We equip lecture halls, churches and meeting rooms, look after them for years, and repair the equipment on our own benches.
We need a robotic pan-tilt-zoom camera that one person can steer from the back of the room.

1. Volume: 4,000 a year, at a middle price. Cost matters, but a noisy or shaky camera is no bargain.
2. Picture: 1080p at 60 frames a second, with 30x optical zoom. At full zoom it must aim in steps of 3 pixels or less.
3. Movement: pan 160 degrees each way, tilt from 30 degrees down to 90 up, both at up to 120 degrees a second, and smooth when it follows a slow speaker.
4. Noise: not to be heard by a lectern microphone 1 m away.
5. Size: within a 200 mm circle, moving parts included, and 225 mm high in any pose. Mass 2.5 kg at most.
6. Mounting: it stands on a table or hangs upside down from a 1/4-20 UNC screw that enters up to 4.5 mm (ISO 1222).
7. Connections at the rear: four shielded RJ-45 jacks (IEC 60603-7) for network, RS-232, power with video (24 V) and our control unit (36 V). A video format selector and eight setting switches must be reachable from outside. It may draw 25 W.
8. It obeys an infrared handset and shows a status light at the front.
9. No moving cable may show outside.
10. Standing, it survives a hand leaning on the head with 100 N. The head must not drop when power fails.
11. It works indoors, from 0 to 40 °C.
12. Our technicians must be able to change the camera unit and the electronics with ordinary screwdrivers.

The maker is an equipment builder with machining, sheet-metal work, electronics and assembly in house, and regular suppliers of mouldings, castings, forgings, extrusions, springs, rubber, printed parts and surface finishing.

# The design

**What a 2.3-degree picture asks of the drives**

I buy the optics: a 30x zoom block, 4.3 to 129 mm, 1080p60, 50 x 60 mm in section. At full zoom it sees about 2.3 degrees across 1,920 pixels, so one pixel is 0.0012 degrees. That settles the drives. A belt or gear stage would allow smaller motors, but 0.05 degrees of backlash would move the picture 42 pixels, and teeth make noise beside a microphone. Both axes get frameless torque motors, driven directly.

For pan I allow 0.1 s to reach 120 deg/s, which is 21 rad/s². With an estimated 0.002 kg m² that takes 0.04 N m. Bearings and twisting leads bring it to about 0.06. The 70 mm motor gives 0.52 N m/A. Twelve volts on 24 ohms limits the current to 0.5 A, so the peak is 0.26 N m, and 0.15 is rated at 0.3 A. At full speed the back voltage is only 0.52 x 2.1 = 1.1 V. Tilt needs an estimated 0.05 N m. Its 50 mm motor, at 0.36 N m/A, gives 0.11 rated and 0.18 peak.

The pan's reaction must not turn the camera on the table: 2.3 kg on rubber feet at least 66 mm from the axis holds about 0.7 N m at a friction of 0.5.

Each axis has a magnetic code ring and reader. The pan's 64 pole pairs give 18 bits a turn, or 0.0014 degrees. The tilt ring has 32 pairs over 300 degrees, each divided into 4,096, or 0.0023 degrees. The pan reader sits close to the rotor, so the steel rotor sleeve has a flange 52 mm across and 2 mm thick, 1 mm above the magnets, as a magnetic screen.

**One arm, and where its motor goes**

A fork would share a leaning hand between two arms, but it needs a second frame, bearing and pair of covers. One arm keeps the parts and the mass down, and the head is held by four screws. The price is that this arm takes all the bending: 100 N at 62.5 mm, or 6.25 N m at the tilt flange.

The tilt motor is 16 mm long over its windings. Inside the arm, with 2 mm covers, it would make the arm at least 20 mm thick before any bearing. I put it in a drum on the head's side, and the arm stays 15 mm thick. The stator turns with the head, while the rotor and a hollow spindle stand still on the arm.

Two 15 x 24 x 5 bearings have their centres 9 mm apart. The hand's 100 N acts 46.5 mm from the nearer one, which takes 100 x 55.5 / 9 = 617 N. With preload I estimate a static safety of 1.7.

The tilt axis crosses the pan axis at 132 mm. The tail's lower corner sweeps 66.5 mm and the platter's crown stands at 59.5, which leaves 6 mm. The bezel sweeps 69 mm, so the highest pose is 201 mm.

The head must stay put without power. A brake would add weight and a click, so I balance the head instead. A steel bar of 88 g on top of the block offsets the steel cradle under it. I estimate less than 1 N mm left over.

**Leads through two hollow spindles**

A 30-way micro-coaxial video bundle, the tilt motor's lead and the tilt encoder's lead must reach the arm. A slip ring would allow endless turning, which nobody asked for, and would put sliding contacts in a fast video link. With 160 degrees each way the leads can twist. They run close round the axis through a lined pan spindle of 13 mm bore, untwisted when the camera faces front, and a free loop on the hub shares the twist. A fixed acetal bell below guides them in, so they don't bend over a turning edge. Two of them go on up an open duct in the arm frame's back and through the tilt spindle.

The pan spindle runs in two 20 x 32 x 7 bearings with a 50 N wave spring. Arm and head weigh about 12 N, so the preload holds when the camera hangs. Padded stops meet 3 degrees beyond each end of both travels.

**A base sized by its jacks**

Four jacks and two switches side by side need a rear opening 135 mm wide. Its corners, 52 mm behind the axis, lie at radius 85. With the rim outside that, the base becomes 179 mm across. The arm's furthest edge turns at about 72 mm, well inside it.

One main board lies flat under the pan drive, with its jacks in the rear panel. It carries the supplies, processor, motor bridges and video converter. The pixel clock is 148.5 MHz, where the receiver allows 175 and the converter 205. At the peak both motors take 12 W and the block 5 W; with the rest I reckon 22 W. A small board behind a dark oval window takes the handset's signal and lights the status lamp.

The turning hub and its stop lug must not catch the leads below. The dome therefore continues inward as a well, whose floor shuts them off.

**Making 4,000 a year**

That number pays for dies and moulds. The skin is PC-ABS: dome, platter, two arm covers, two head shells and bezel, with walls of 2 to 2.5 mm and draft along the pull. The tray is die-cast zinc with the rear panel and the safety wire's eye in one piece, and its weight lies low. Both drive housings and the arm frame are die-cast A380, with only seats, faces and holes machined. Spindles and rotor carriers are turned from free-cutting steel. The cradle is 2 mm steel sheet, laser-cut and bent, so it can follow a change of zoom block without new tooling. Motors, bearings, code rings, jacks, clamps and screws are bought.

**Putting it together and opening it again**

The drives are bonded and bearing-fitted first. The head is built on the tilt housing and bolted to the arm frame, and the leads are laid down the duct and the pan spindle. Then come the outer arm cover and the platter, and the dome is slipped over the pan housing from below. This unit hangs 35 mm above the tray while six plugs go into one row at the front of the board. Each lead has just one half turn of slack, so it folds without reaching a screw boss.

For repair, eight screws underneath free the tray, and five more free the board. Three screws open the head. The camera unit then needs its plug, one clamp, the weight's two screws and four screws below. A 5 mm way through tray and board reaches each platter screw in turn as the arm is panned.

**Check against the brief**

- Volume: dies and moulds suit 4,000 a year; the assembly hours aren't worked out. Price: not costed; both must be settled before release.
- Picture: 1080p60 and 30x met by the block. Steps of 3 pixels: not shown. The encoders resolve 1.1 in pan and 1.9 in tilt, but friction and reader noise must be worked out. To be tested: steadiness under control, and that the bezel's mouth stays out of the widest picture.
- Travel: met, with stops at 163 degrees in pan, and at 33 down and 93 up in tilt. Speed: met on torque, 0.06 of 0.15 N m in pan, 0.05 of 0.11 in tilt. Smooth slow motion: to be tested.
- Noise: no gears and no fan; to be tested.
- Size: met, 179 of 200 mm across and 201 of 225 mm high at worst. Mass: not shown, about 2.3 of 2.5 kg; the boards' parts and the leads must be summed in.
- Mounting: met, with 6 mm of full thread in a blind hole for 4.5 mm of screw. But over people's heads this one screw would be all that holds the camera, and the pan's reaction can work it loose. So the tray has an eye for a steel safety wire, cast on under the switches and apart from the screw. It stands 3 mm clear of the feet's plane, so that a 2 mm wire passes beside a mounting plate. Falling through 50 mm of slack and about 3 mm of stretch, 2.3 kg brings 1.2 J, which such a wire 300 mm long takes up at an estimated 0.9 kN. That bends the tray's floor behind the eye to an estimated 160 MPa, against a yield of about 210. The manual must therefore ask for at least that length and at most that slack. The catch itself is to be tested.
- Connections and switches: all in the rear panel, but the network and RS-232 circuits aren't in the model yet. Power: about 22 of 25 W, but 5 W of it is a guess, to be summed from the chips.
- Handset and status light: window, board and light pipe are drawn; the receiver and lamp must still be added. Hidden cables: met, inside spindles and covers.
- Hand on the head: missed off centre, and to be tested. I estimate 115 MPa in the arm frame under the tilt flange and 140 at the worst corner, against a yield of 160. This is the thinnest margin in the camera: a hand 9 mm further from the arm than the lens axis uses it up. The frame must be thicker there before release.
- Head without power: balanced on paper; to be tested, once the bearings' friction is weighed against what is left over.
- Temperature: to be tested, since the case is closed and has no fan; the heat at 40 °C must be worked out first.
- Repair: met for the camera unit, main board and front board. Met for the two encoder boards too, but slowly: the arm must come apart for them, from the tray's screws to the hub's, all with cross recesses. The head's four screws there have only 1.8 mm before the outer cover. A usual pan head needs 2.4, and a socket head low enough would need a hexagon key, so I buy low heads of 1.65 mm with a cross recess. Motors and bearings are bonded, so a worn drive is changed whole, and a broken lead through the spindles means opening the arm.

Other points stay open. The running gaps have no seals, so dust can enter, and the leads twist for years: a life test must show whether either needs a change. Current alone holds the pan. Stray field uses an estimated 1.7 of the 2.8 degrees of error that the pan reader's two tracks allow. One more need is still missed: the video chips' pins and addresses are unchecked. Before release each pin and address of the receiver and the converter must be compared with their data sheets. The model doesn't have them.

design.py (build123d, millimetres) builds the pieces and their assembly, and ends with product, the parts list, where each made piece names the folder of its shop programs. Part 1 of 3:

FILE: design.py
"""Single-arm pan-tilt-zoom conference camera with a 30x zoom block and two direct drives."""

import functools
import math
from collections import namedtuple

from build123d import *


# Base and pan pieces stand on the floor round the pan axis, the jacks toward -y.
# Arm pieces: x forward, y along the tilt axis toward the arm, z up from the floor.
# Head pieces: x along the lens, y along the tilt axis, the origin where the two axes cross.
# Tilt drive pieces: z along the tilt axis, from the lens axis toward the arm.

# ---- Axes
PAN, TILT = 117, 25
PAN_TRAVEL, TILT_DOWN, TILT_UP = 160, 30, 90
OVERRUN = 3  # degrees from the end of travel to the hard stop
AXIS_Z = 132  # tilt axis above the floor
WALL = 2  # covers and head shells
SEAM = 0.4  # shadow gap between two covers

# ---- Standard parts
Screw = namedtuple("Screw", "d length head high point")
M2X4, M2X8, M3X6, M3X8 = Screw(2, 4, 4, 1.6, 0), Screw(2, 8, 4, 1.6, 0), Screw(3, 6, 5.6, 2.4, 0), Screw(3, 8, 5.6, 2.4, 0)  # ISO 7045
BUTTON = Screw(3, 6, 5.7, 1.65, 0)  # a low head with a cross recess, where a pan head finds no room
COVER_SCREW, SHELL_SCREW = Screw(2.2, 7, 4, 1.6, 0), Screw(2.9, 13, 5.5, 2.41, 2.3)  # thread-forming
PITCH = {2: 0.4, 2.2: 0.98, 3: 0.5}
CLEAR = {2: 2.2, 2.2: 2.5, 2.9: 3.3, 3: 3.4}  # clearance holes
COVER_PILOT, COVER_BOSS, SHELL_PILOT, SHELL_BOSS, SHELL_WELL = 1.7, 4.8, 2.3, 6, 6.2
Motor = namedtuple("Motor", "od stack length gap_d bore rim")
PAN_MOTOR, TILT_MOTOR = Motor(70, 10, 20, 51, 40, 2), Motor(50, 8, 16, 35, 26, 1.6)
AIR_GAP, SLOTS, POLES, MAGNET_OVERHANG = 0.6, 18, 20, 2
STATOR_BOND, ROTOR_BOND, PLUG_GRIP = 0.05, 0.04, 0.04  # on the diameter or width
SEAT_TIGHT, SEAT_FREE = 0.015, 0.015  # seats N7; H7 for the lower pan bearing, whose outer ring is sprung
JOURNAL_BOND = 0.02  # the spindles slide through their bearings by hand, and are bonded while the wave washer presses
Bearing = namedtuple("Bearing", "bore od width inner_od")
PAN_BEARING, TILT_BEARING = Bearing(20, 32, 7, 23.8), Bearing(15, 24, 5, 17.9)  # 6804, 6802, clearance C3
Wave = namedtuple("Wave", "od bore t high")
PAN_WAVE, TILT_WAVE = Wave(31.6, 26.4, 0.4, 1.6), Wave(20, 15.4, 0.25, 1.2)
Circlip = namedtuple("Circlip", "groove slot t lug back hole wide gap")
PAN_CLIP, TILT_CLIP = Circlip(19, 1.3, 1.2, 4, 2.6, 2, 4, 3.6), Circlip(14.3, 1.1, 1, 3.6, 2.2, 1.7, 3.4, 3.3)  # DIN 471
PAN_RING, TILT_RING, RING_T = (50, 65), (27, 39), 1.5  # magnetic code rings: bore and outside
POLE, TRACK_GAP = 1.5, 3.6  # the iC-MU150 reads poles of this width on the master track, and a nonius track so far inside it
PAN_PAIRS, TILT_PAIRS, TILT_CODE_ARC = 64, 32, 300  # pole pairs all round, and over an arc that covers the tilt's travel
RING_KEY_R, RING_KEY_W, RING_KEY_PLAY = 18, 3, 0.2  # the tilt ring is notched for a key in the middle of its blank arc
PAN_CHIP_R = PAN_PAIRS * POLE / math.pi - TRACK_GAP / 2
TILT_CHIP_R = TILT_PAIRS * POLE / math.radians(TILT_CODE_ARC / 2) - TRACK_GAP / 2
Socket = namedtuple("Socket", "wide deep high wall reach plug")
SIGNAL, POWER, VIDEO = Socket(8, 4.25, 2.9, 0.4, 3, 5), Socket(7, 4.05, 4.25, 1, 3, 5.7), Socket(17, 4, 1.7, 0.3, 2.5, 4.6)  # JST SH, JST GH, KEL USL
CLAMP_W, CLAMP_H, CLAMP_T, CLAMP_FOOT, CLAMP_L, CLAMP_REACH, CLIP_MOUTH = 8.4, 2.2, 1, 1.5, 6, 8, 1.4
PAD_D, PAD_T = 3.5, 1.5  # rubber pads on the hard stops
BUSH_D, BUSH_BORE, BUSH_L = 6, 4, 4  # rubber bush that holds the outer cover's top
PAN_LINER, TILT_LINER, LINER_PROUD = 0.75, 0.5, 0.5  # walls of the tubes that line the spindles, and how far their free ends stand out of the steel
VIDEO_D, MOTOR_D, SIGNAL_D, TRIPLE_D, LANE, BEND = 2.5, 2.4, 2.4, 1.3, 2.7, 8  # leads, their pitch side by side, and their bends
SPINDLE_TURN, MOTOR_TURN, SENSOR_TURN, FRONT_TURN, FRONT_BEND, OVER_ROW_Z = 63, 68, 69, 74.5, 6, 21.5  # where the leads in the base turn back, and their height
FOOT_D, FOOT_H = 12, 3.5
LEAD = 0.3  # lead-in chamfer

# ---- Dome
BASE_R, RIM_Z = 89.5, 4.5
CREASE_R, CREASE_Z, SKIRT_ARC = 67.3, 49, 72
RING_R, RING_Z, SHOULDER_ARC = 56, 54.1, 45
OPENING_R, OPENING_Z, OPENING_ROUND = 50.5, 54.5, 0.6
DOME_WALL = 2.5
GUARD_Z, GUARD_STEP, GUARD_STEP_Y, GUARD_PLAY, GUARD_ROUND = 26.5, 5.5, -28.5, 0.3, 1  # the well under the opening
GUARD_CLAMP_R, GUARD_BOSS_H, GUARD_SLOT, SENSOR_HEADING = 45, 7.5, 4, 140  # its clamps for the pan drive's leads
LIFT = 35  # the dome and all above it hang so far over the tray while the leads are plugged in
CUTOUT_X, HOOD_Z, CUTOUT_CORNER, CUTOUT_LEAN = 67.6, 30, 3.5, 2.5
WINDOW_W, WINDOW_H, WINDOW_Z = 60, 25, 31.5
WINDOW_SUNK, WINDOW_T, WINDOW_LEDGE, WINDOW_PLAY = 0.1, 1.2, 2.5, 0.15
DOME_SCREW_R, DOME_SCREW_AT = 81, (45, 135, 205, 335)
FRONT_Z, FRONT_W, FRONT_Y, FRONT_BOSS = 38, 42, (53.5, 68), (17, 58)  # front board, hung parts down
FRONT_SOCKET = (-8.5, 57.5)
PIPE_D, PIPE_Z, PIPE_Y = 3, 34.6, (69, 79)  # status light

# ---- Tray
FLOOR_Z, FLOOR_TOP, FLOOR_R, LEDGE_R, TRAY_RIM_Z, TRAY_GAP, TRAY_RIB = 1.2, 4.5, 84, 88, 7.5, 0.3, 2.4
ROOT_LEG, ROOT_R = 0.8, 1  # the blend of ribs and posts into the floor
PANEL_Y, PANEL_T, CHEEK_T, CHEEK_SUNK = -52, 2, 1.8, 0.7
CANOPY_Z, RETURN_X, RETURN_Y = 29, 63.4, -44
TRIPOD_D, TRIPOD_PITCH, TRIPOD_CORE, TRIPOD_THREAD, TRIPOD_HOLE = 6.35, 1.27, 5.1, 6, 10.5  # 1/4-20 UNC, ISO 1222; the length of its full thread
TRIPOD_TAPPED = TRIPOD_THREAD + 2 * TRIPOD_PITCH  # with the tap's lead
TRIPOD_BOSS, TRIPOD_Z, TRIPOD_CAP, TRIPOD_CAP_Z = 13, 10.5, 9, 13  # it is blind, and its cap stands in a slot of the main board
EYE_W, EYE_L, EYE_Z, EYE_ROUND, EYE_AT, EYE_HOLE = 20, 12, (3, 7.5), 4, 5, 6  # for a safety wire, behind the panel's foot and under the switches
FEET = [(55, 42), (-55, 42), (-55, -38), (55, -38)]
POSTS, POST_D, POST_THREAD = [(54, -24), (-54, -24), (3.5, -32), (42, 52), (-42, 52)], 6, 5.2  # under the main board
REST, REST_D = (-25, -45), 4  # a post between the switches
DRIVER_AT, DRIVER_D = 50, 5  # a way through tray and board to each platter screw in turn
PAN_POST_D, PAN_POST_Z, PAN_SCREW_Z = 10, 14, 10.5

# ---- Main board and rear panel
BOARD_Z, BOARD_T, BOARD_X, BOARD_R, BOARD_REAR, BOARD_SHIFT = 11.2, 1.6, 63, 76, -49.7, 3.5
BOARD_TOP = BOARD_Z + BOARD_T
JACK_X, TWIN_X, TWIN_PITCH, DIAL_X, BANK_X = 53, 23.1, 14, -33.2, -10.4
JACK_W, JACK_H, TWIN_W, JACK_PLAY, JACK_Y = 16, 13.6, 30.6, 0.3, -52.4
NETWORK_DEPTH, SUPPLY_DEPTH, TWIN_DEPTH = 21.3, 18.6, 15.5
NETWORK_PEGS, SUPPLY_PEGS, TWIN_PEGS, PEG_HOLE = (5.71, 10.9), (5.71, 8.13), (11, 7), 3.25  # off the middle and behind the front
NETWORK_TABS, SUPPLY_TABS, TWIN_TABS, TAB_HOLE = (7.75, 13.95), (7.77, 5.08), (TWIN_W / 2, 10), 1.6  # the shields' solder tabs
MOUTH_STEPS, MOUTH_TOP, MOUTH_DEPTH = [(4.1, 1), (6.3, 2.5), (11.9, 4.1)], 11, 13  # RJ-45, IEC 60603-7: widths and their heights
LAMP_W, LAMP_H, LAMP_X, LAMP_Z = 2.6, 1.6, 4.7, 2.5
SHIELD_T, LATCH_CUT, LAMP_CUT, SHIELD_FINGER = 0.25, 4.8, (12.8, 1.5, 11.2), (6.2, 8.3)  # the shields' faces: widths and heights of their cuts, and of a contact finger
SLIT_L, SLIT_W, SLIT_DEPTH = 1.2, 0.4, 1.5  # slits that free the shields' fingers; the lists below give each one's place across and up, and its slant
NETWORK_SLITS = [*((JACK_W / 2, 3.1 + 2.5 * k, 0) for k in range(4)), (1.7, JACK_H, 90), (4.2, JACK_H, 90)]
SUPPLY_SLITS = [*((JACK_W / 2, z, 0) for z in (1.2, 4.2, 9.2, 12.2)), *((MOUTH_STEPS[-1][0] / 2, z, 0) for z in (5.7, 8.7))]
DIAL_BODY, DIAL_DEPTH, DIAL_HOLE, DIAL_D = 10, 6.5, 10, 3.8
BANK_W, BANK_H, BANK_DEPTH, BANK_WINDOW, BANK_WAYS, BANK_PITCH = 21.9, 7.6, 10.8, (23, 8.7), 8, 2.54
SWITCH_Y, BANK_Y = -49.6, -47.6  # their fronts, behind the panel
ROW_Y = 54  # the six sockets stand in one row, far from the pan housing's legs, and open toward the front
PAN_SENSOR_AT, TILT_MOTOR_AT, TILT_SENSOR_AT, FRONT_AT, VIDEO_AT, PAN_MOTOR_AT = [(x, ROW_Y) for x in (-32, -22, -12, 4, 19.5, 34)]
SMALL_BOARD_T = 1

# ---- Pan drive, heights from the floor
LEG_R, LEG_AT, LEG_D, LEG_Z, LEG_THREAD = 45.5, (30, 150, 210, 330), 6.2, 13, 7
CUP_Z, CUP_FLOOR, CUP_R, CUP_WAIST, CUP_RIM_R, CUP_RIM_Z, CUP_PARTING = 17.5, 20, 36, 25.5, 37.9, 40, 28.5
PAN_STATOR_Z, PAN_LOWER_Z, PAN_UPPER_Z, PAN_TUBE_D, PAN_SHOULDER_D = 26, 21, 34, 35.6, 28
PAN_BORE, PAN_END_Z, PAN_FLANGE_D, PAN_FLANGE_Z, PAN_STEP_D, PAN_SPIGOT_D, PAN_PCD = 13, 18.2, 37.5, 42, 39, 17, 29
SLEEVE_D, SLEEVE_TOP = 43, 45
SCREEN_D, SCREEN_GAP, SCREEN_T = 52, 1, 2  # the sleeve's flange over the magnets' ends keeps their field off the encoder
PAN_READER_Z, PAN_READER_R, PAN_READER_HALF = 42.1, (25, 43), 18  # its board is drawn about -x, and fitted at the front
PAN_READER_SCREW, PAN_READER_SOCKET = (-37.5, 8.5), -40.2
STOP_AT, STOP_D, STOP_Z, LUG_W, LUG_Z = 150, 5.6, 43.8, 3.6, 40
LEAD_WINDOW, LEAD_AT, LEAD_Z, CUP_CLAMP_Y, READER_THREAD, GATE_PAD = 6, 65, 23.3, 29.5, 4, 11
DOME_EAR_R, DOME_EAR_Z = 43, 38.5  # two ears take the floor of the dome's well
GUIDE_BORE, GUIDE_BELL, GUIDE_WALL, GUIDE_T, GUIDE_TOP, GUIDE_GAP = 8.5, 6.25, 1.2, 1.5, 24, 1  # a lead that lies on its bell keeps a radius of three diameters
GUIDE_D, GUIDE_PLAY, GUIDE_SCREW_X, GUIDE_EAR, GUIDE_RELIEF = 36, 0.2, 22, 7, 2  # the spindle's mouth is relieved for it

# ---- Platter
PLATTER_R, PLATTER_Z, CROWN, PLATTER_HEM, PLATTER_ROUND = 49.3, 54.5, 5, 50, 0.8
NOTCH_Y, NOTCH_BOW, NOTCH_GAP = 28.8, 2.5, 0.7
PLATTER_SCREW_R, PLATTER_SCREW_AT = 43, (15, 165, 270)

# ---- Arm; depths count from its inner face
ARM_Y, ARM_HALF, BAND_HALF = 55, 27.5, 16
KNEE_Z, KNEE_R = 99.6, 50  # where the arm starts to curve in, and the radius of its inner face
ARM_SEAM, ARM_DRAFT, DISH, BEVEL_BULGE, ARM_ROUND, ARM_EDGE = 4.5, 1.5, 1.2, 0.7, 1.2, 0.5
# angle round the knee, depth of the side's outer edge, depth of the band
ARM_ROWS = [(0, 8.8, 15), (8, 8.8, 14.9), (16, 8.7, 14.5), (24, 8.5, 13.9), (32, 8.2, 13.1), (40, 7.8, 12), (48, 7.4, 10.9), (56, 7.2, 10.5), (64, 7.2, 10.5)]
FOOT_Y, FOOT_Z = 30, 48.9  # where the covers end under the platter
NOTCH_R, LAP_HALF, LAP_DEPTH, LAP_FROM = 24.8, 25.2, 5.4, (39, 122)  # inner cover
INNER_SCREW, FOOT_SCREW, PIN_AT, PIN_D = (16, 103), (16.5, 51.2), (0, 150), 4.3  # across, and from the floor

# ---- Arm frame
HUB_R, HUB_SEAT, HUB_Z, HUB_TOP, HUB_PAD_R, HUB_FLAT = 48, 46, 46.5, 48.5, 35, 47.3
REGISTER, REGISTER_H = (PAN_RING[0] - 5, PAN_RING[0] - STATOR_BOND), 0.6  # it centres the code ring
FRAME_HALF, FRAME_BEVEL, FLANGE_W, FRAME_WEB = 23.8, 6, 3.8, 4.6
FRAME_FACE, FRAME_TOP_FACE, WEB_DEPTH, INNER_SCREW_DEPTH, SCREW_DEPTH, FRAME_BACK = 2.4, 5.4, 6.5, 9, 10, 11.4
GROOVE_HALF, GROOVE_DEPTH = 7, 4.9  # the encoder lead's groove inside the knee
FLANGE_RAMP, FRAME_RIM = (101, 118), 5.7  # between these heights the channel's flanges run out into a low rim
DUCT_W, DUCT_SUNK, FOOT_WINDOW_W, FOOT_WINDOW_Z = 6, 3, 9, 70  # the head's two leads lie in the frame's back, and pass through its foot
FRAME_FOOT, GUSSET_HALF, GUSSET_T, GUSSET_Z, GUSSET_Y = (36, 38), 23, 3.5, 53, -12
INNER_GUSSET, INNER_GUSSET_Y = (11.6, 14), 14
SEAT_DEPTH, SEAT_D, CABLE_SLOT, SLOT_END, BUSH_HOLE = 7.5, 27, 7, 14, 6.1
HUB_CLAMP_Y, HUB_CLAMP_Z, ARM_CLAMP_Z = 17, 49.3, 104
LOOP_R, LOOP_Y, LOOP_Z = 14, -16, 52.6  # the leads' free loop on the hub, over the bolts and between the gussets
TILT_STOP_R, TILT_STOP_SPAN, TILT_STOP_HIGH = 21.7, 11, 4.2
TILT_READER_R, TILT_READER_SPAN = (13.6, 24.8), (-79, 33)
TILT_READER_SCREWS, TILT_READER_SOCKET = [(21.7, 24), (21.7, -70)], (15.8, -13.2)
PLUG_POCKET, PLUG_POCKET_DEPTH, PLUG_LANE_END = (9, 11.6), 8.5, (12.4, 108.5)  # a blind pocket for the encoder's socket, and its lead's way out
RELIEF_AT, RELIEF_D = (12.4, -10), 7  # it leaves no thin ridge between that pocket and the spindle's seat

# ---- Tilt drive, from the lens axis
POT_RIM, POT_FLOOR, POT_END, POT_R, EAR_R, EAR_AT, EAR_D, EAR_END, EAR_THREAD = 29, 46, 48, 27.5, 31, (30, 150, 270), 6.2, 38, 5.5
TILT_STATOR_Y, TILT_INNER_Y, TILT_OUTER_Y, TILT_TUBE_D, TILT_SHOULDER_D = 33.5, 44, 53, 29, 21
FINGER_R, FINGER_HALF, FINGER_END = (20.1, 23.2), 7, 59.5
TILT_BORE, TILT_END_Y, TILT_FLANGE_D, TILT_FLANGE_T, TILT_SPIGOT_D, TILT_SPIGOT_L, TILT_PCD = 10, 33.3, 26, 4, 13, 1.5, 20.5
ROTOR_HUB_Y, ROTOR_HUB_D, ROTOR_HUB_RECESS, ROTOR_HUB_FLOOR = 30, 28, 23, 36

# ---- Head
NOSE_X, MOUTH_R, NOSE_R = 61, 29.6, 31.6
BEZEL_X, BEZEL_R, BEVEL_ARC = 52.4, 44.5, 60
FUNNEL_X, FUNNEL_R = 47, 21.6
BARREL_X, BARREL_R, TAPER = 45, 44.4, 1
TAIL_X, TAIL_CROWN = -51, 7
DRUM_R, DRUM_Y, DRUM_ARC, DRUM_BLEND, DRUM_ROUND = 37.7, 46.5, 40, 1.2, 1.5
NECK_R, NECK_Y, NECK_END, NECK_ROUND = 25.7, 51.3, 54, 0.6
MARKS, MARK_FROM, MARK_TO, MARK_WIDE, MARK_SLIM, MARK_DEPTH = 8, 36, 40, 2.4, 1.2, 0.5
LIP_BORE, LIP_CONE, LIP_PLAY, SHELL_LAP = 40.2, 4, 0.1, 2  # the shells' front wall is a shallow cone, open but for a lip
HOOK_Y, HOOK_T, HOOK_R, HOOK_X = (24, 31), 1.2, (36.8, 42.1), 40.6  # the bezel's ribs hook behind that lip, clear of the lens
SHELL_SCREWS, WELL_Z, PILOT_Z = [(-43, 35.5), (-43, -35.5), (29, -35.5)], -2.5, 19

# ---- Zoom block and its cradle
LENS_X, LENS_D, GLASS_D, IRIS_D, PIP_D, PIP_R = 45.2, 44, 35, 17, 1.5, 12.3
BLOCK_W, BLOCK_H, BLOCK_FRONT, BLOCK_STEP, BLOCK_REAR, BLOCK_BACK_W = 50, 60, 36.7, -38, -44.5, 38
BLOCK_SCREWS, BLOCK_THREAD, BLOCK_HOLE = [(18.3, 13.5), (18.3, -13.5), (-27.2, 8), (-27.2, -8)], 3.5, 2.4
BLOCK_CABLE_Z, BLOCK_CLAMP_Y, BLOCK_SOCKET_Y = 4.3, 14, -6
SHEET, CRADLE_BEND, CRADLE_Y, CRADLE_REAR, CRADLE_R, CRADLE_HOLE = 2, 5, 27, -49, 35, 24
CRADLE_TOP, CRADLE_SLOT, CRADLE_FLAT, TAB_W, TAB_Y, ACCESS_D = -4.5, 11, -20, 12, 40, 7
WEIGHT_L, WEIGHT_W, WEIGHT_T, WEIGHT_X, WEIGHT_SCREWS = 56, 40, 5, 5, [(1.8, 8), (1.8, -8)]  # flat bar on the block's top threads

UP = (Align.CENTER, Align.CENTER, Align.MIN)
DOWN = (Align.CENTER, Align.CENTER, Align.MAX)


def tan(degrees):
    return math.tan(math.radians(degrees))


def polar(r, degrees):
    return (r * math.cos(math.radians(degrees)), r * math.sin(math.radians(degrees)))


def both_sides(at):
    return [at, (-at[0], at[1])]


def outline(corners, plane=Plane.XY):
    """A closed face. A third number makes the side that arrives there an arc of that radius, bulging left."""
    with BuildSketch(plane) as sketch:
        with BuildLine():
            for a, b in zip(corners, [*corners[1:], corners[0]]):
                if len(b) == 3:
                    RadiusArc(a[:2], b[:2], b[2])
                else:
                    Line(a[:2], b)
        make_face()
    return sketch.sketch


def turned(corners, axis=Axis.Z):
    """A body of revolution from its (radius, height) profile."""
    plane = Plane(origin=(0, 0, 0), x_dir=(0, 1, 0), z_dir=(0, 0, -1)) if axis == Axis.X else Plane.XY if axis == Axis.Y else Plane.XZ
    with BuildPart() as body:
        revolve(outline(corners, plane), axis)
    return body.part


def peg(d, start, end, draft=1.0, axis=Axis.Z):
    """A boss or core pin, d across at its tip (end), that widens toward its root (start)."""
    return turned([(0, start), (d / 2 + abs(end - start) * tan(draft), start), (d / 2, end), (0, end)], axis)


def rod(d, start, end, axis=Axis.Z):
    return peg(d, start, end, 0, axis)


def rib(x0, x1, t, start, end, draft=1.0, y=0.0):
    """A rib or pad from x0 to x1, t thick at its tip (end), that widens toward its root (start)."""
    grow = 2 * abs(end - start) * tan(draft)
    with BuildPart() as body:
        for z, more in ((start, grow), (end, 0)):
            with BuildSketch(Plane.XY.offset(z)):
                with Locations(((x0 + x1) / 2, y)):
                    Rectangle(abs(x1 - x0) + more, t + more)
        loft(ruled=True)
    return body.part


def tapped_hole(d, mouth, depth):
    """A blind thread from the height mouth (a negative depth runs down), with its drilled hole and point."""
    core, way = (d - PITCH[d]) / 2, math.copysign(1, depth)
    drilled = mouth + depth + way * 3 * PITCH[d]
    return turned([(0, mouth), (d / 2, mouth), (d / 2, mouth + depth), (core, mouth + depth), (core, drilled), (0, drilled + way * core * tan(20))])


def sector(radii, start, end):
    """A piece of a ring, between two angles."""
    inner, outer = radii
    return outline([(*polar(inner, start), inner), polar(outer, start), (*polar(outer, end), -outer), polar(inner, end)])


def arc_lug(radii, start, end, root, tip):
    """A piece of a ring that widens by a degree all round from its tip to its root."""
    (inner, outer), grow = radii, abs(tip - root) * tan(1)
    turn = math.degrees(2 * grow / (inner + outer))
    with BuildPart() as lug:
        loft([Pos(0, 0, root) * sector((inner - grow, outer + grow), start - turn, end + turn), Pos(0, 0, tip) * sector(radii, start, end)], ruled=True)
    return lug.part


def pad_place(r, angle, way, tip, under):
    """The place for a pad on the end of an arc_lug, under its tip; way is 1 on the end that faces anticlockwise."""
    angle += way * math.degrees(abs(under) * tan(1) / r)
    return Location(Plane((*polar(r, angle), tip - under), z_dir=(*polar(way, angle + 90), math.copysign(tan(1), under))))


# ======================================================================== the skin


def skirt_r(z, inset=0.0):
    """Radius of the dome's skirt at a height."""
    dr, dz = CREASE_R - BASE_R, CREASE_Z - RIM_Z
    back = math.sqrt(SKIRT_ARC**2 / (dr**2 + dz**2) - 0.25)
    centre_r, centre_z = BASE_R + dr / 2 - dz * back, RIM_Z + dz / 2 + dr * back
    return centre_r + math.sqrt((SKIRT_ARC - inset) ** 2 - (z - centre_z) ** 2)


@functools.cache
def dome_body(inset=0.0, bottom=RIM_Z):
    crease_z = CREASE_Z - 0.85 * inset
    return turned([(0, bottom), (skirt_r(bottom, inset), bottom), (skirt_r(crease_z, inset), crease_z, inset - SKIRT_ARC),
                   (RING_R - 0.2 * inset, RING_Z - inset, inset - SHOULDER_ARC), (OPENING_R - 2, OPENING_Z - inset + 0.15), (0, OPENING_Z - inset + 0.15)]).rotate(Axis.Z, -90)


def porch_outline(inset, top, y, corner=CUTOUT_CORNER):
    """The rear cut-out seen from behind, or a smaller outline inside it."""
    half = lambda z: CUTOUT_X - inset - (z - RIM_Z) * tan(CUTOUT_LEAN)
    with BuildSketch(Plane.XZ.offset(-y)) as sketch:
        Polygon((-half(-5), -5), (half(-5), -5), (half(top), top), (-half(top), top), align=None)
        fillet(sketch.vertices().group_by(Axis.Y)[-1], corner)
    return sketch.sketch


@functools.cache
def window_prism(inset, front=BASE_R + 5):
    """The oval at the dome's front, with draft for its slide."""
    with BuildPart() as prism:
        for y in (BASE_R - 35, front):
            flare = (y - skirt_r(WINDOW_Z)) * tan(1)
            with BuildSketch(Plane.XZ.offset(-y)):
                with Locations((0, WINDOW_Z)):
                    Ellipse(WINDOW_W / 2 - inset + flare, WINDOW_H / 2 - inset + flare)
        loft(ruled=True)
    return prism.part


def platter_body(inset=0.0, bottom=PLATTER_HEM):
    sphere = (PLATTER_R**2 + CROWN**2) / (2 * CROWN) - inset
    r, top = PLATTER_R - inset, PLATTER_Z + CROWN - inset
    edge = top - sphere + math.sqrt(sphere**2 - r**2)
    return turned([(0, bottom), (r + (edge - bottom) * tan(1), bottom), (r, edge), (0, top, -sphere)]).rotate(Axis.Z, 90)


def arm_plane(angle=0.0, z=KNEE_Z):
    """A section of the arm: x across it, y the depth."""
    c, s = polar(1, angle)
    return Plane(origin=(0, ARM_Y - KNEE_R + KNEE_R * c, z - KNEE_R * s), x_dir=(1, 0, 0), z_dir=(0, s, c))


def mirrored(half):
    """The whole of a section from its right half, which starts and ends on the middle line."""
    left = [(-a[0], a[1], *b[2:]) for a, b in zip(half[-2:0:-1], half[:1:-1])]
    if len(half[-1]) == 3:  # one arc across the middle
        return [*half[1:-1], *left]
    return [*half[1:-1], left[0][:2], *left[1:]]


def along_arm(half):
    """A section run round the arm's top, down its straight and through the knee. half: its corners, or a function that gives them for a row."""
    first = half(*ARM_ROWS[0][1:]) if callable(half) else half
    with BuildPart() as body:
        extrude(outline(mirrored(first), arm_plane()), AXIS_Z - KNEE_Z, dir=(0, 0, 1))
        revolve(outline(first, arm_plane(z=AXIS_Z)), Axis((0, 0, AXIS_Z), (0, -1, 0)), 180)
        if callable(half):
            loft([outline(mirrored(half(edge, band)), arm_plane(angle)) for angle, edge, band in ARM_ROWS])
        else:
            revolve(outline(mirrored(half), arm_plane()), Axis((0, ARM_Y - KNEE_R, KNEE_Z), (-1, 0, 0)), 80)
    return body.part


def arm_sides(half_width, start, end, widest=ARM_SEAM, edge=0.0):
    """The arm's two sides and its round top between two depths, drafted both ways from the parting; edge rounds them at the start."""
    at = lambda depth: (half_width - abs(depth - widest) * tan(ARM_DRAFT), depth)
    first = [(at(start)[0] - edge, start), (*at(start + edge * (1 - tan(ARM_DRAFT))), -edge)] if edge else [at(start)]
    return along_arm([(0, start), *first, *([at(widest)] if start < widest < end else []), at(end), (0, end)])


def on_bevel_edge(at):
    """Whether a point lies on the arm's side, beyond its seam and above its foot."""
    depth = math.hypot(at.Y - ARM_Y + KNEE_R, min(at.Z - KNEE_Z, 0)) - KNEE_R
    return at.Z > PLATTER_HEM and depth > ARM_SEAM + 1 and math.hypot(at.X, max(at.Z - AXIS_Z, 0)) > ARM_HALF - 0.5


def arm_face(inset=0.0):
    """All that lies behind the arm's bevels and its dished band."""

    def half(edge, band):
        run, rise = ARM_HALF - BAND_HALF, band - edge
        arc = (run**2 + rise**2) / (8 * BEVEL_BULGE)
        wide, hollow = BAND_HALF - 0.1 * inset, DISH - 0.02 * inset
        past = (ARM_HALF + 2, edge - 2 * rise / run - 0.6 - inset * (1.1 + 0.3 * rise / run))
        return [(0, -6), (past[0], -6), past, (wide, band - inset * 1.02, inset - arc), (0, band - DISH - inset, (wide**2 + hollow**2) / (2 * hollow))]

    return along_arm(half)


@functools.cache
def arm_body(inset=0.0):
    """The arm, with the piece of the platter's rim that shows at its foot; with an inset, the room inside it."""
    start, widest, edge = (-1, -1, 0) if inset else (0, ARM_SEAM, ARM_EDGE)
    with BuildPart() as body:
        add(arm_face(inset))
        add(rod(2 * (PLATTER_R - inset), 40, 66))
        add(arm_sides(ARM_HALF - inset + 0.07 * inset, start, 25, widest, edge), mode=Mode.INTERSECT)
        if not inset:
            fillet([line for line in body.edges() if on_bevel_edge(line @ 0) and on_bevel_edge(line @ 1)], ARM_ROUND)
    return body.part


def barrel_r(x, inset=0.0):
    return BARREL_R - (BARREL_X - x) * tan(TAPER) - inset


def barrel_profile(inset):
    r, x, front = barrel_r(TAIL_X, inset), TAIL_X + 0.75 * inset, BARREL_X - inset
    crown = x - (TAIL_X - TAIL_CROWN + inset)
    return [(0, x - crown), (r, x, -(r**2 + crown**2) / (2 * crown)), (barrel_r(front, inset), front), (0, front + LIP_CONE)]


def drum_profile(inset):
    end = NECK_END + inset
    return [(0, 0), (DRUM_R - inset + DRUM_Y * tan(1), 0), (DRUM_R - inset, DRUM_Y - 0.6 * inset),
            (NECK_R - inset, NECK_Y - 0.8 * inset, inset - DRUM_ARC), (NECK_R - inset, end), (0, end + 3)]


@functools.cache
def head_body(inset=0.0):
    """Barrel, drum and neck."""
    with BuildPart() as body:
        add(turned(barrel_profile(inset), Axis.X).rotate(Axis.X, 180))
        add(turned(drum_profile(inset), Axis.Y).rotate(Axis.Y, 180))
        if not inset:
            fillet(body.edges().filter_by(GeomType.BSPLINE), DRUM_BLEND)
            for y, round_by in ((DRUM_Y, DRUM_ROUND), (NECK_END, NECK_ROUND)):
                fillet(body.edges().filter_by(GeomType.CIRCLE).filter_by(Plane.XZ).filter_by_position(Axis.Y, y - 0.01, y + 0.01), round_by)
    return body.part


# ======================================================================== base


def porch_recess(end=-BASE_R):
    """The room between the cheeks and under the canopy, which widens to the rear."""
    grow = (PANEL_Y - end) * tan(1)
    with BuildPart() as recess:
        loft([porch_outline(TRAY_GAP + CHEEK_T, CANOPY_Z, PANEL_Y, 2), porch_outline(TRAY_GAP + CHEEK_T - grow, CANOPY_Z + grow, end, 2 + grow)], ruled=True)
    return recess.part


def panel_openings():
    jack = lambda x, wide: (x, BOARD_TOP + JACK_H / 2, wide + 2 * JACK_PLAY, JACK_H + 2 * JACK_PLAY)
    bank = (BANK_X, BOARD_TOP - JACK_PLAY + BANK_WINDOW[1] / 2, *BANK_WINDOW)
    with BuildSketch(Plane.XZ.offset(1 - PANEL_Y)) as openings:
        for x, z, wide, high in (jack(-JACK_X, JACK_W), jack(TWIN_X, TWIN_W), jack(JACK_X, JACK_W), bank):
            with Locations((x, z)):
                Rectangle(wide, high)
        with Locations((DIAL_X, BOARD_TOP + DIAL_BODY / 2)):
            Circle(DIAL_HOLE / 2)
    return openings.sketch


def flank(half, top, draft):
    """The side of a rib or post on the tray's floor, from inside the floor through its blend to its top."""
    root = half + (top - FLOOR_TOP - ROOT_LEG) * tan(draft)
    return [(root + ROOT_LEG, FLOOR_TOP - 1), (root + ROOT_LEG, FLOOR_TOP), (root, FLOOR_TOP + ROOT_LEG, ROOT_R), (half, top)]


def post(d, top, draft):
    return turned([(0, FLOOR_TOP - 1), *flank(d / 2, top, draft), (0, top)])


def rib_section(t, top, middle=0.0):
    half = [(0, FLOOR_TOP - 1), *flank(t / 2, top, 2), (0, top)]
    return [(middle + x, *rest) for x, *rest in mirrored(half)]


def tray_room():
    """What the upper die forms inside the rim and the rear wall."""
    inner = skirt_r(RIM_Z, DOME_WALL + TRAY_GAP) - TRAY_RIB - 0.6
    top = HOOD_Z + 3
    with BuildPart() as room:
        add(turned([(0, FLOOR_TOP), (inner - ROOT_LEG, FLOOR_TOP), (inner, FLOOR_TOP + ROOT_LEG, -ROOT_R), (inner + 0.3, TRAY_RIM_Z), (BASE_R + 3, TRAY_RIM_Z), (BASE_R + 3, top), (0, top)]))
        lean = (top - FLOOR_TOP) * tan(0.6)
        walls = lambda z, less: outline([(-RETURN_X - less, PANEL_Y + PANEL_T - less), (RETURN_X + less, PANEL_Y + PANEL_T - less), (RETURN_X + less, RETURN_Y - less),
                                         (100, RETURN_Y - less), (100, 100), (-100, 100), (-100, RETURN_Y - less), (-RETURN_X - less, RETURN_Y - less)], Plane.XY.offset(z))
        loft([walls(FLOOR_TOP - 1, 0), walls(top + 1, lean)], ruled=True, mode=Mode.INTERSECT)
    return room.part


def safety_eye():
    """A lug outside the rear panel, drafted for the slide that forms the porch, and a pad inside that backs it."""
    (low, high), half, end, root = EYE_Z, EYE_W / 2, PANEL_Y - EYE_L, PANEL_Y + 1
    flare = (root - end) * tan(1)
    with BuildSketch(Plane.XY) as plan:
        add(outline([(-half - flare, root), (half + flare, root), (half, end), (-half, end)]))
        fillet(plan.vertices().group_by(Axis.Y)[0], EYE_ROUND)
    with BuildPart() as eye:
        extrude(outline([(root + 1, low - flare), (root + 1, high + flare), (end - 1, high), (end - 1, low)], Plane.YZ), BASE_R, both=True)
        extrude(plan.sketch, high + 2, dir=(0, 0, 1), mode=Mode.INTERSECT)
        add(rib(-half, half, 8, FLOOR_TOP - 1, high, 2, y=PANEL_Y + 4.5))
    return eye.part


@functools.cache
def tray_casting():
    rim = skirt_r(RIM_Z, DOME_WALL + TRAY_GAP)
    bevel = (LEDGE_R - FLOOR_R) / (RIM_Z - 0.6 - FLOOR_Z)
    with BuildPart() as porch:  # panel and canopy, inside the dome
        extrude(porch_outline(TRAY_GAP, CANOPY_Z + PANEL_T, RETURN_Y + 1), 50, dir=(0, -1, 0))
        add(dome_body(DOME_WALL + TRAY_GAP, FLOOR_TOP - 0.5), mode=Mode.INTERSECT)
    with BuildPart() as cheeks:  # they line the cut-out and end in points
        extrude(porch_outline(TRAY_GAP, CANOPY_Z - 0.1, RETURN_Y + 1, CUTOUT_CORNER - 0.5), 50, dir=(0, -1, 0))
        add(dome_body(CHEEK_SUNK, 0), mode=Mode.INTERSECT)
        add(turned([(0, FLOOR_Z), (FLOOR_R, FLOOR_Z), (FLOOR_R + 6 * bevel, FLOOR_Z + 6), (FLOOR_R + 6 * bevel, HOOD_Z), (0, HOOD_Z)]), mode=Mode.INTERSECT)
    with BuildPart() as tray:
        add(turned([(0, FLOOR_Z), (FLOOR_R, FLOOR_Z), (LEDGE_R, RIM_Z - 0.6), (LEDGE_R, RIM_Z), (rim - 0.1, RIM_Z), (rim - 0.5, TRAY_RIM_Z), (0, TRAY_RIM_Z)]))
        add(porch.part)
        add(cheeks.part)
        add(tray_room(), mode=Mode.SUBTRACT)
        add(porch_recess(), mode=Mode.SUBTRACT)
        extrude(panel_openings(), PANEL_T + 2, dir=(0, 1, 0), mode=Mode.SUBTRACT)
        # ribs from the mounting thread to the pan posts and the rim
        for angle in (*LEG_AT, 0, 90, 180):
            extrude(outline(rib_section(TRAY_RIB, TRAY_RIM_Z - 0.4), Plane.YZ.rotated((0, 0, angle))), rim - 1.5, dir=(*polar(1, angle), 0))
        add(turned(rib_section(2, TRAY_RIM_Z - 0.8, LEG_R)))
        add(post(TRIPOD_BOSS, TRIPOD_Z, 2))
        add(peg(TRIPOD_CAP, TRIPOD_Z, TRIPOD_CAP_Z, 2))
        add(Pos(BANK_X, 0) * safety_eye())
        with Locations(FEET):
            add(post(FOOT_D + 4, FOOT_H + 2.5, 3))
            add(peg(FOOT_D + 1, FLOOR_Z - 1, FOOT_H, 3), mode=Mode.SUBTRACT)
        with Locations(POSTS):
            add(post(POST_D, BOARD_Z, 1.5))
        with Locations(polar(PLATTER_SCREW_R, DRIVER_AT)):
            add(post(DRIVER_D + 4.4, TRAY_RIM_Z, 2))
            add(peg(DRIVER_D, FLOOR_Z - 1, TRAY_RIM_Z + 1, 2), mode=Mode.SUBTRACT)
        with Locations(REST):
            add(post(REST_D, BOARD_Z, 1.5))
        with Locations([polar(LEG_R, angle) for angle in LEG_AT]):  # their pockets locate the pan housing
            add(post(PAN_POST_D, PAN_POST_Z, 1.5))
            add(peg(SHELL_WELL, FLOOR_Z - 1, PAN_SCREW_Z, 2), mode=Mode.SUBTRACT)
            add(rod(CLEAR[3], PAN_SCREW_Z - 1, PAN_POST_Z), mode=Mode.SUBTRACT)
            add(turned([(0, LEG_Z), (LEG_D / 2 + 0.15, LEG_Z), (LEG_D / 2 + 0.2, PAN_POST_Z - LEAD), (LEG_D / 2 + 0.2 + LEAD, PAN_POST_Z), (0, PAN_POST_Z)]), mode=Mode.SUBTRACT)
        with Locations([polar(DOME_SCREW_R, angle) for angle in DOME_SCREW_AT]):
            add(post(SHELL_WELL + 3.2, TRAY_RIM_Z, 2))
            add(peg(SHELL_WELL, FLOOR_Z - 1, RIM_Z, 2), mode=Mode.SUBTRACT)
            add(rod(CLEAR[2.9], RIM_Z - 1, TRAY_RIM_Z + 1), mode=Mode.SUBTRACT)
        add(peg(TRIPOD_CORE - 1, FLOOR_Z - 1, FLOOR_Z + TRIPOD_HOLE, 2), mode=Mode.SUBTRACT)  # cored for the mounting thread
    return tray.part


def make_tray():
    with BuildPart() as tray:
        add(tray_casting())
        with Locations((0, 0, FLOOR_Z)):  # 1/4-20 UNC mounting thread
            add(rod(TRIPOD_CORE, 0, TRIPOD_HOLE), mode=Mode.SUBTRACT)
            add(rod(TRIPOD_D, 0, TRIPOD_TAPPED), mode=Mode.SUBTRACT)
        with Locations(POSTS):
            add(tapped_hole(3, BOARD_Z, -POST_THREAD), mode=Mode.SUBTRACT)
        low, high, r = *EYE_Z, EYE_HOLE / 2
        with Locations((BANK_X, PANEL_Y - EYE_AT)):  # drilled for the safety wire, with both edges broken
            add(turned([(0, low - 1), (r + 1.5, low - 1), (r, low + 0.5), (r, high - 0.5), (r + 1.5, high + 1), (0, high + 1)]), mode=Mode.SUBTRACT)
    return tray.part


def window_pocket(front=BASE_R + 5):
    """The window's recess and the opening behind it."""
    with BuildPart() as recess:
        add(window_prism(0, front))
        add(dome_body(WINDOW_SUNK + WINDOW_T, 0), mode=Mode.SUBTRACT)
    with BuildPart() as pocket:
        add(window_prism(WINDOW_LEDGE, front - 1))
        add(dome_body(DOME_WALL + 0.5, 0), mode=Mode.SUBTRACT)
        add(recess.part)
    return pocket.part


DOME_EARS = both_sides((DOME_EAR_R, 0))
SENSOR_DROP = Pos(0, -PAN_READER_SOCKET) * Rot(0, 0, SENSOR_HEADING)  # the pan encoder's lead hangs here, and turns along x
# Under the well's floor, for the pan motor's lead and the pan encoder's; y leads outward.
GUARD_CLAMPS = [place * Pos(0, 0, GUARD_Z) * Rot(180, 0, -90) for place in (Rot(0, 0, LEAD_AT) * Pos(GUARD_CLAMP_R, 0), SENSOR_DROP * Pos(BEND + CLAMP_L / 2, 0))]


def guard(inset=0.0):
    """The opening goes on downward as a well, whose floor shuts the turning hub and its stop lug off from the leads below.

    The floor steps up over the jacks. With an inset, the room inside the well."""
    floor, foot = GUARD_Z + inset, GUARD_STEP_Y + inset * tan(22.5)
    step = [(foot + 1, floor - 1), (foot - GUARD_STEP, floor + GUARD_STEP), (-BASE_R, floor + GUARD_STEP), (-BASE_R, floor - 1)]
    with BuildPart() as well:
        add(peg(2 * (OPENING_R + WALL - inset - (OPENING_Z - floor) * tan(1)), OPENING_Z + 1, floor).rotate(Axis.Z, -90))
        extrude(outline(step, Plane.YZ), BASE_R, both=True, mode=Mode.SUBTRACT)
        fillet([edge for edge in well.edges().filter_by_position(Axis.Z, floor - 1, floor + GUARD_STEP + 1) if edge.geom_type != GeomType.LINE], GUARD_ROUND)
    return well.part


def guard_openings():
    """The floor is piloted on the pan housing's cup and clocked by its legs; it passes the encoder's lead, two screws and the platter's driver."""
    top, bottom, bore = GUARD_Z + GUARD_STEP + WALL + 1, GUARD_Z - 1, CUP_RIM_R + GUARD_PLAY
    notch = lambda reach, wide, angle: rib(CUP_R, reach, wide, top, bottom, 2).rotate(Axis.Z, angle)
    with BuildPart() as openings:
        add(peg(2 * bore, top, bottom, 2))
        for angle in LEG_AT:
            add(notch(LEG_R, 4, angle))
        add(notch(bore + 0.6, GATE_PAD + 1, -90))
        add(notch(GUARD_SLOT / 2 - PAN_READER_SOCKET, 1.5 * GUARD_SLOT, 90))
        add(SENSOR_DROP * rib(0, BEND - 0.5, GUARD_SLOT, top, bottom, 2))
        for places, d in (([polar(LEG_R, angle) for angle in LEG_AT], LEG_D + 1.2), (DOME_EARS, CLEAR[3]), ([polar(PLATTER_SCREW_R, DRIVER_AT)], DRIVER_D)):
            with Locations(places):
                add(peg(d, top, bottom, 1))
    return openings.part


def dome_ribs():
    """Screw bosses, stiffeners and the well on the dome's inside."""
    with BuildPart() as ribs:
        for angle in DOME_SCREW_AT:
            with Locations(polar(DOME_SCREW_R, angle)):
                add(peg(SHELL_BOSS, CREASE_Z, TRAY_RIM_Z, 0.6))
            add(rib(DOME_SCREW_R, BASE_R, 1.2, CREASE_Z, TRAY_RIM_Z + 1, 0.5).rotate(Axis.Z, angle))
        for angle in (0, 40, 140, 180, 250, 290):
            add(rib(OPENING_R + 1, BASE_R, 1.2, OPENING_Z, CREASE_Z - 1.5, 0.5).rotate(Axis.Z, angle))
        with Locations(both_sides(FRONT_BOSS)):
            add(peg(COVER_BOSS, OPENING_Z, FRONT_Z, 0.6))
        add(guard())
        add(dome_body(DOME_WALL / 2), mode=Mode.INTERSECT)
    return ribs.part


@functools.cache
def make_dome():
    with BuildPart() as dome:
        add(dome_body())
        add(dome_body(DOME_WALL, 0), mode=Mode.SUBTRACT)
        add(window_pocket(), mode=Mode.SUBTRACT)
        add(dome_ribs())
        add(guard(WALL), mode=Mode.SUBTRACT)
        fillet(dome.edges().filter_by(GeomType.CIRCLE).sort_by(Axis.Z)[-1], OPENING_ROUND)
        add(guard_openings(), mode=Mode.SUBTRACT)
        with Locations([place * Pos(CLAMP_REACH, 0) for place in GUARD_CLAMPS]):
            add(peg(COVER_BOSS, -WALL / 2, -GUARD_BOSS_H, 1))
            add(peg(COVER_PILOT - 0.1, 0, 1.3 - GUARD_BOSS_H, 0.5), mode=Mode.SUBTRACT)
        extrude(porch_outline(0, HOOD_Z, RETURN_Y + 4), 60, dir=(0, -1, 0), mode=Mode.SUBTRACT)
        with Locations([polar(DOME_SCREW_R, angle) for angle in DOME_SCREW_AT]):
            add(peg(SHELL_PILOT - 0.2, TRAY_RIM_Z, TRAY_RIM_Z + 15, 0.5), mode=Mode.SUBTRACT)
        with Locations(both_sides(FRONT_BOSS)):
            add(peg(COVER_PILOT - 0.15, FRONT_Z, FRONT_Z + 11, 0.5), mode=Mode.SUBTRACT)
    return dome.part


@functools.cache
def make_window():
    with BuildPart() as collar:  # it carries the light pipe
        with Locations((0, 0, PIPE_Z)):
            add(peg(PIPE_D + 2.4, PIPE_Y[1] + 2, PIPE_Y[0] + 5, 1, Axis.Y))
        add(dome_body(WINDOW_SUNK + WINDOW_T / 2, 0), mode=Mode.INTERSECT)
    with BuildPart() as window:
        add(window_prism(WINDOW_PLAY))
        add(dome_body(WINDOW_SUNK, 0), mode=Mode.INTERSECT)
        add(dome_body(WINDOW_SUNK + WINDOW_T, 0), mode=Mode.SUBTRACT)
        add(collar.part)
        with Locations((0, 0, PIPE_Z)):
            add(peg(PIPE_D + 0.05, PIPE_Y[0], PIPE_Y[1] + 2, 0.5, Axis.Y), mode=Mode.SUBTRACT)
    return window.part


def make_light_pipe():
    with BuildPart() as pipe:
        add(rod(PIPE_D, *PIPE_Y, Axis.Y))
        fillet(pipe.edges().filter_by(GeomType.CIRCLE).sort_by(Axis.Y)[-1], 1)
    return pipe.part


def make_foot():
    with BuildPart() as foot:
        Cone(FOOT_D / 2 - 0.8, FOOT_D / 2, FOOT_H, align=DOWN)
        fillet(foot.edges().group_by(Axis.Z)[0], 1)
    return foot.part


# ======================================================================== boards, jacks and plugs


def main_board_outline():
    corner = math.sqrt(BOARD_R**2 - BOARD_X**2)
    with BuildSketch() as board:
        add(outline([(-BOARD_X, BOARD_REAR), (BOARD_X, BOARD_REAR), (BOARD_X, corner), (-BOARD_X, corner, -BOARD_R)]))
        fillet(board.vertices().group_by(Axis.Y)[0], 1)
        with Locations([Vector(*polar(LEG_R, angle)) - Vector(0, BOARD_SHIFT / 2) for angle in LEG_AT]):  # long, so that the jacks can slide into the panel
            SlotCenterToCenter(BOARD_SHIFT, PAN_POST_D + 1.2, rotation=90, mode=Mode.SUBTRACT)
        with Locations((0, -BOARD_SHIFT / 2)):
            SlotCenterToCenter(BOARD_SHIFT, TRIPOD_CAP + 1.2, rotation=90, mode=Mode.SUBTRACT)
        with Locations(polar(PLATTER_SCREW_R, DRIVER_AT)):
            SlotCenterToCenter(1, DRIVER_D, rotation=DRIVER_AT + 90, mode=Mode.SUBTRACT)
    return board.sketch

def front_board_outline():
    with BuildSketch() as board:
        with Locations((0, sum(FRONT_Y) / 2)):
            RectangleRounded(FRONT_W, FRONT_Y[1] - FRONT_Y[0], 2)
    return board.sketch


def reader_outline(radii, start, end):
    with BuildSketch() as board:
        add(sector(radii, start, end))
        fillet(board.vertices(), 1)
    return board.sketch


def bare_board(shape, thickness, holes, d):
    with BuildPart() as board:
        extrude(shape, thickness, dir=(0, 0, 1))
        with Locations(holes):
            add(rod(d, 0, thickness), mode=Mode.SUBTRACT)
    return board.part


def make_main_board():
    with BuildPart() as board:
        add(bare_board(main_board_outline(), BOARD_T, POSTS, 3.2))
        for x, pegs, tabs in ((-JACK_X, NETWORK_PEGS, NETWORK_TABS), (TWIN_X, TWIN_PEGS, TWIN_TABS), (JACK_X, SUPPLY_PEGS, SUPPLY_TABS)):
            for at, d in ((pegs, PEG_HOLE), (tabs, TAB_HOLE)):
                with Locations([(x + across, JACK_Y + behind) for across, behind in both_sides(at)]):
                    add(rod(d, 0, BOARD_T), mode=Mode.SUBTRACT)
    return board.part


def make_front_board():
    return bare_board(front_board_outline(), BOARD_T, both_sides(FRONT_BOSS), CLEAR[2.2])


PAN_READER_HOLES = [(PAN_READER_SCREW[0], side * PAN_READER_SCREW[1]) for side in (1, -1)]
TILT_READER_HOLES = [polar(*at) for at in TILT_READER_SCREWS]


def make_pan_reader():
    return bare_board(reader_outline(PAN_READER_R, 180 - PAN_READER_HALF, 180 + PAN_READER_HALF), SMALL_BOARD_T, PAN_READER_HOLES, CLEAR[2])


def make_tilt_reader():
    return bare_board(reader_outline(TILT_READER_R, *TILT_READER_SPAN), SMALL_BOARD_T, TILT_READER_HOLES, CLEAR[2])


def make_jack(wide, deep, pegs, ports=(0,), slits=(), lamps=False):
    """A shielded RJ-45 jack with its latch down; it stands on z = 0 with its mouth at y = 0."""
    with BuildPart() as jack:
        Box(wide, deep, JACK_H, align=(Align.CENTER, Align.MIN, Align.MIN))
        chamfer(jack.edges().filter_by(Axis.Y), 0.3)
        with BuildSketch(Plane.XZ):
            for x in ports:
                for width, bottom in MOUTH_STEPS:
                    with Locations((x, bottom)):
                        Rectangle(width, MOUTH_TOP - bottom, align=(Align.CENTER, Align.MIN))
        extrude(amount=-MOUTH_DEPTH, mode=Mode.SUBTRACT)
        with BuildSketch(Plane.XZ):  # the shield is cut back under the latch, and round the lamps but for a finger at each side
            cuts = [(x, LATCH_CUT, SHIELD_T, MOUTH_STEPS[1][1], Mode.ADD) for x in ports]
            for x, width, bottom, top, mode in cuts + ([(0, *LAMP_CUT, Mode.ADD), (0, wide, *SHIELD_FINGER, Mode.SUBTRACT)] if lamps else []):
                with Locations((x, bottom)):
                    Rectangle(width, top - bottom, align=(Align.CENTER, Align.MIN), mode=mode)
        extrude(amount=-SHIELD_T, mode=Mode.SUBTRACT)
        for x, z, slant in slits:
            with Locations((x, 0, z), (-x, 0, z)):
                Box(SLIT_L, 2 * SLIT_DEPTH, SLIT_W, rotation=(0, slant, 0), mode=Mode.SUBTRACT)
        with Locations([(x, MOUTH_DEPTH / 2 + 0.5, MOUTH_TOP) for x in ports]):
            with GridLocations(1.02, 0, 8, 1):
                Box(0.4, MOUTH_DEPTH - 1, 0.7, align=DOWN)  # the eight contacts
        with Locations(both_sides(pegs)):  # they locate it on the board
            add(peg(PEG_HOLE - 0.6, 0, -2.8, 4))
        if lamps:
            with Locations([(x, 0, LAMP_Z) for x in (LAMP_X, -LAMP_X)]):
                add(make_jack_lamp(), mode=Mode.SUBTRACT)
    return jack.part


def make_jack_lamp():
    with BuildPart() as lamp:
        Box(LAMP_W, 3, LAMP_H, align=(Align.CENTER, Align.MIN, Align.CENTER))
    return lamp.part


def make_format_switch():
    with BuildPart() as switch:
        Box(DIAL_BODY, DIAL_DEPTH, DIAL_BODY, align=(Align.CENTER, Align.MIN, Align.MIN))
        with Locations((0, 0, DIAL_BODY / 2)):
            add(rod(DIAL_HOLE - 1, -1, 0, Axis.Y))
            add(rod(DIAL_D, -1, 2, Axis.Y), mode=Mode.SUBTRACT)
    return switch.part


def make_format_dial():
    with BuildPart() as dial:
        add(rod(DIAL_D, -1.2, 2, Axis.Y))
        with BuildSketch(Plane.XZ.offset(1.2)):  # an arrow-shaped slot for a screwdriver
            Polygon((-0.3, 1.4), (-0.3, -0.3), (-0.8, -0.3), (0, -1.5), (0.8, -0.3), (0.3, -0.3), (0.3, 1.4), align=None)
        extrude(amount=-1, mode=Mode.SUBTRACT)
    return dial.part


def make_switch_bank():
    with BuildPart() as bank:
        Box(BANK_W, BANK_DEPTH, BANK_H, align=(Align.CENTER, Align.MIN, Align.MIN))
        with Locations((0, 0, BANK_H - 2.6)):
            with GridLocations(BANK_PITCH, 0, BANK_WAYS, 1):
                Box(1.7, 3, 3.6, mode=Mode.SUBTRACT)
    return bank.part


def make_switch_key():
    with BuildPart() as key:
        Box(1.5, 3.4, 1.2, align=(Align.CENTER, Align.MAX, Align.CENTER))
        chamfer(key.edges().filter_by(Axis.X).group_by(Axis.Y)[0], 0.3)
    return key.part


def make_socket(size):
    """A keyed header on z = 0, with its mouth at y = 0 and open toward -y."""
    with BuildPart() as socket:
        Box(size.wide, size.deep, size.high, align=(Align.CENTER, Align.MIN, Align.MIN))
        add(make_plug(size, 0), mode=Mode.SUBTRACT)
    return socket.part


def make_plug(size, grip=PLUG_GRIP):
    wide, high = size.wide - 2 * size.wall + grip, size.high - 2 * size.wall
    with BuildPart() as plug:
        with Locations((0, size.reach, size.high / 2)):
            Box(wide, size.plug, high, align=(Align.CENTER, Align.MAX, Align.CENTER))
        chamfer(plug.edges().filter_by(Axis.Y).group_by(Axis.Z)[0], high / 4)  # it goes in one way up only
    return plug.part


def make_clamp(mouth=0.0):
    """A flat cable clamp on z = 0: the cables run along y, the screw stands at +x. With a mouth it is a clip that takes them from the side."""
    half, end = CLAMP_W / 2, CLAMP_REACH + 2.6
    with BuildPart() as clamp:
        section = [(-half - CLAMP_T, 1.4 * mouth), (-half, mouth), (-half, CLAMP_H), (half, CLAMP_H), (half, 0), (end, 0), (end, CLAMP_FOOT),
                   (half + CLAMP_T, CLAMP_FOOT), (half + CLAMP_T, CLAMP_H + CLAMP_T), (-half - CLAMP_T, CLAMP_H + CLAMP_T)]
        extrude(outline(section, Plane.XZ), CLAMP_L / 2, both=True)
        fillet(clamp.edges().filter_by(Axis.Y).group_by(Axis.Z)[-1], CLAMP_T)
        with Locations((CLAMP_REACH, 0)):
            add(rod(CLEAR[2], 0, CLAMP_FOOT), mode=Mode.SUBTRACT)
    return clamp.part


def make_screw(size):
    r, head = size.d / 2, size.head / 2
    tip = [(0.2 * r, -size.length), (r, size.point - size.length)] if size.point else [(0.76 * r, -size.length), (r, 0.24 * r - size.length)]
    with BuildPart() as screw:
        add(turned([(0, -size.length), *tip, (r, 0), (head, 0), (head, size.high * 0.45), (head / 2, size.high, -head * 0.9), (0, size.high)]))
        with BuildSketch(Plane.XY.offset(size.high)):
            Rectangle(head, size.d / 5)
            Rectangle(size.d / 5, head)
        extrude(amount=-0.55 * size.high, mode=Mode.SUBTRACT)
    return screw.part


# ======================================================================== parts that both drives buy


def make_stack(motor):
    with BuildPart() as stack:
        add(turned([(motor.gap_d / 2, 0), (motor.od / 2, 0), (motor.od / 2, motor.stack), (motor.gap_d / 2, motor.stack)]))
        with PolarLocations(motor.gap_d / 2, SLOTS):
            Box(2.4, 1.2, motor.stack, align=UP, mode=Mode.SUBTRACT)  # slot mouths between the teeth
    return stack.part


def make_windings(motor):
    tall = (motor.length - motor.stack) / 2
    outer, inner, edge = motor.od / 2 - motor.rim, motor.gap_d / 2 + 1.3, 0.3 * tall
    with BuildPart() as windings:
        for face, way in ((0, -1), (motor.stack, 1)):
            end = face + way * tall
            add(turned([(inner, face), (outer, face), (outer, end - way * edge), (outer - edge, end), (inner + edge, end), (inner, end - way * edge)]))
            with Locations((0, 0, end)):
                with PolarLocations((outer + inner) / 2, SLOTS, 180 / SLOTS):
                    Box(outer - inner + 2, 0.5 + motor.od / 150, tall * 1.5, mode=Mode.SUBTRACT)  # between the coils
    return windings.part


def make_rotor(motor):
    outer, high = motor.gap_d / 2 - AIR_GAP, motor.stack + 2 * MAGNET_OVERHANG
    with BuildPart() as rotor:
        with Locations((0, 0, motor.stack / 2)):
            Cylinder(outer, high)
            Cylinder(motor.bore / 2, high, mode=Mode.SUBTRACT)
            with PolarLocations(outer, POLES):
                Box((outer - motor.bore / 2) * 1.1, 0.5, high, mode=Mode.SUBTRACT)  # between the magnets
    return rotor.part


def make_inner_ring(bearing):
    bore, outer, high = bearing.bore / 2, bearing.inner_od / 2, bearing.width
    return turned([(bore + LEAD, 0), (outer, 0), (outer, high), (bore + LEAD, high), (bore, high - LEAD), (bore, LEAD)])


def make_outer_ring(bearing):
    """With its balls and its two sunk shields."""
    bore, outer, high = bearing.inner_od / 2 + 0.05, bearing.od / 2, bearing.width
    land = outer - (bearing.inner_od - bearing.bore) / 2
    return turned([(bore, LEAD), (land, LEAD), (land, 0), (outer - LEAD, 0), (outer, LEAD), (outer, high - LEAD), (outer - LEAD, high),
                   (land, high), (land, high - LEAD), (bore, high - LEAD)])


def make_wave_washer(washer):
    """Three waves, at its working height."""
    wave = (washer.high - washer.t) / 2
    rim = lambda d: Edge.make_spline([(*polar(d / 2, a), wave + polar(wave, 3 * a)[0]) for a in range(0, 360, 10)], periodic=True)
    with BuildPart() as spring:
        extrude(Face.make_surface_from_curves(rim(washer.bore), rim(washer.od)), washer.t, dir=(0, 0, 1))
    return spring.part


def make_circlip(clip):
    inner, across = clip.groove / 2, (clip.gap + clip.wide) / 2
    with BuildPart() as ring:
        with BuildSketch() as flat:
            with Locations((0, 0.2 * clip.back)):
                Circle(inner + 0.8 * clip.back)  # the ring thins toward its lugs
            with Locations(both_sides((across, -0.6 * inner))):
                Rectangle(clip.wide, inner + clip.lug, align=(Align.CENTER, Align.MAX))
            Circle(inner + clip.lug, mode=Mode.INTERSECT)
            Circle(inner, mode=Mode.SUBTRACT)
            Rectangle(clip.gap, inner + 2 * clip.lug, align=(Align.CENTER, Align.MAX), mode=Mode.SUBTRACT)
            fillet(flat.vertices(), 0.15 * clip.back)
            with Locations(both_sides((across, -math.sqrt((inner + clip.lug - clip.hole) ** 2 - across**2)))):
                Circle(clip.hole / 2, mode=Mode.SUBTRACT)  # for the pliers
        extrude(amount=clip.t)
    return ring.part


def make_ring(bore, outside, high):
    with BuildPart() as ring:
        Cylinder(outside / 2, high, align=UP)
        Cylinder(bore / 2, high, align=UP, mode=Mode.SUBTRACT)
    return ring.part


def make_stop_pad():
    """A slice of rubber cord."""
    with BuildPart() as pad:
        Cylinder(PAD_D / 2, PAD_T, align=UP)
    return pad.part


# ======================================================================== pan drive

STOCK = 0.4  # left on a die casting's faces that are machined
PAN_TUBE_TOP = PAN_UPPER_Z + PAN_BEARING.width
PAN_WAVE_Z = PAN_LOWER_Z + PAN_BEARING.width
PAN_ROTOR_Z = (PAN_STATOR_Z - MAGNET_OVERHANG, PAN_STATOR_Z + PAN_MOTOR.stack + MAGNET_OVERHANG)
PAN_BOLTS = [polar(PAN_PCD / 2, 45 + 90 * k) for k in range(4)]
PAN_READER_BOSSES = [(y, -x) for x, y in PAN_READER_HOLES]
GUIDE_SCREWS = both_sides((GUIDE_SCREW_X, 0))
CUP_THREADS = [(-CLAMP_REACH, CUP_CLAMP_Y), *GUIDE_SCREWS]  # through the cup's floor, for the cable clamp and the cable guide
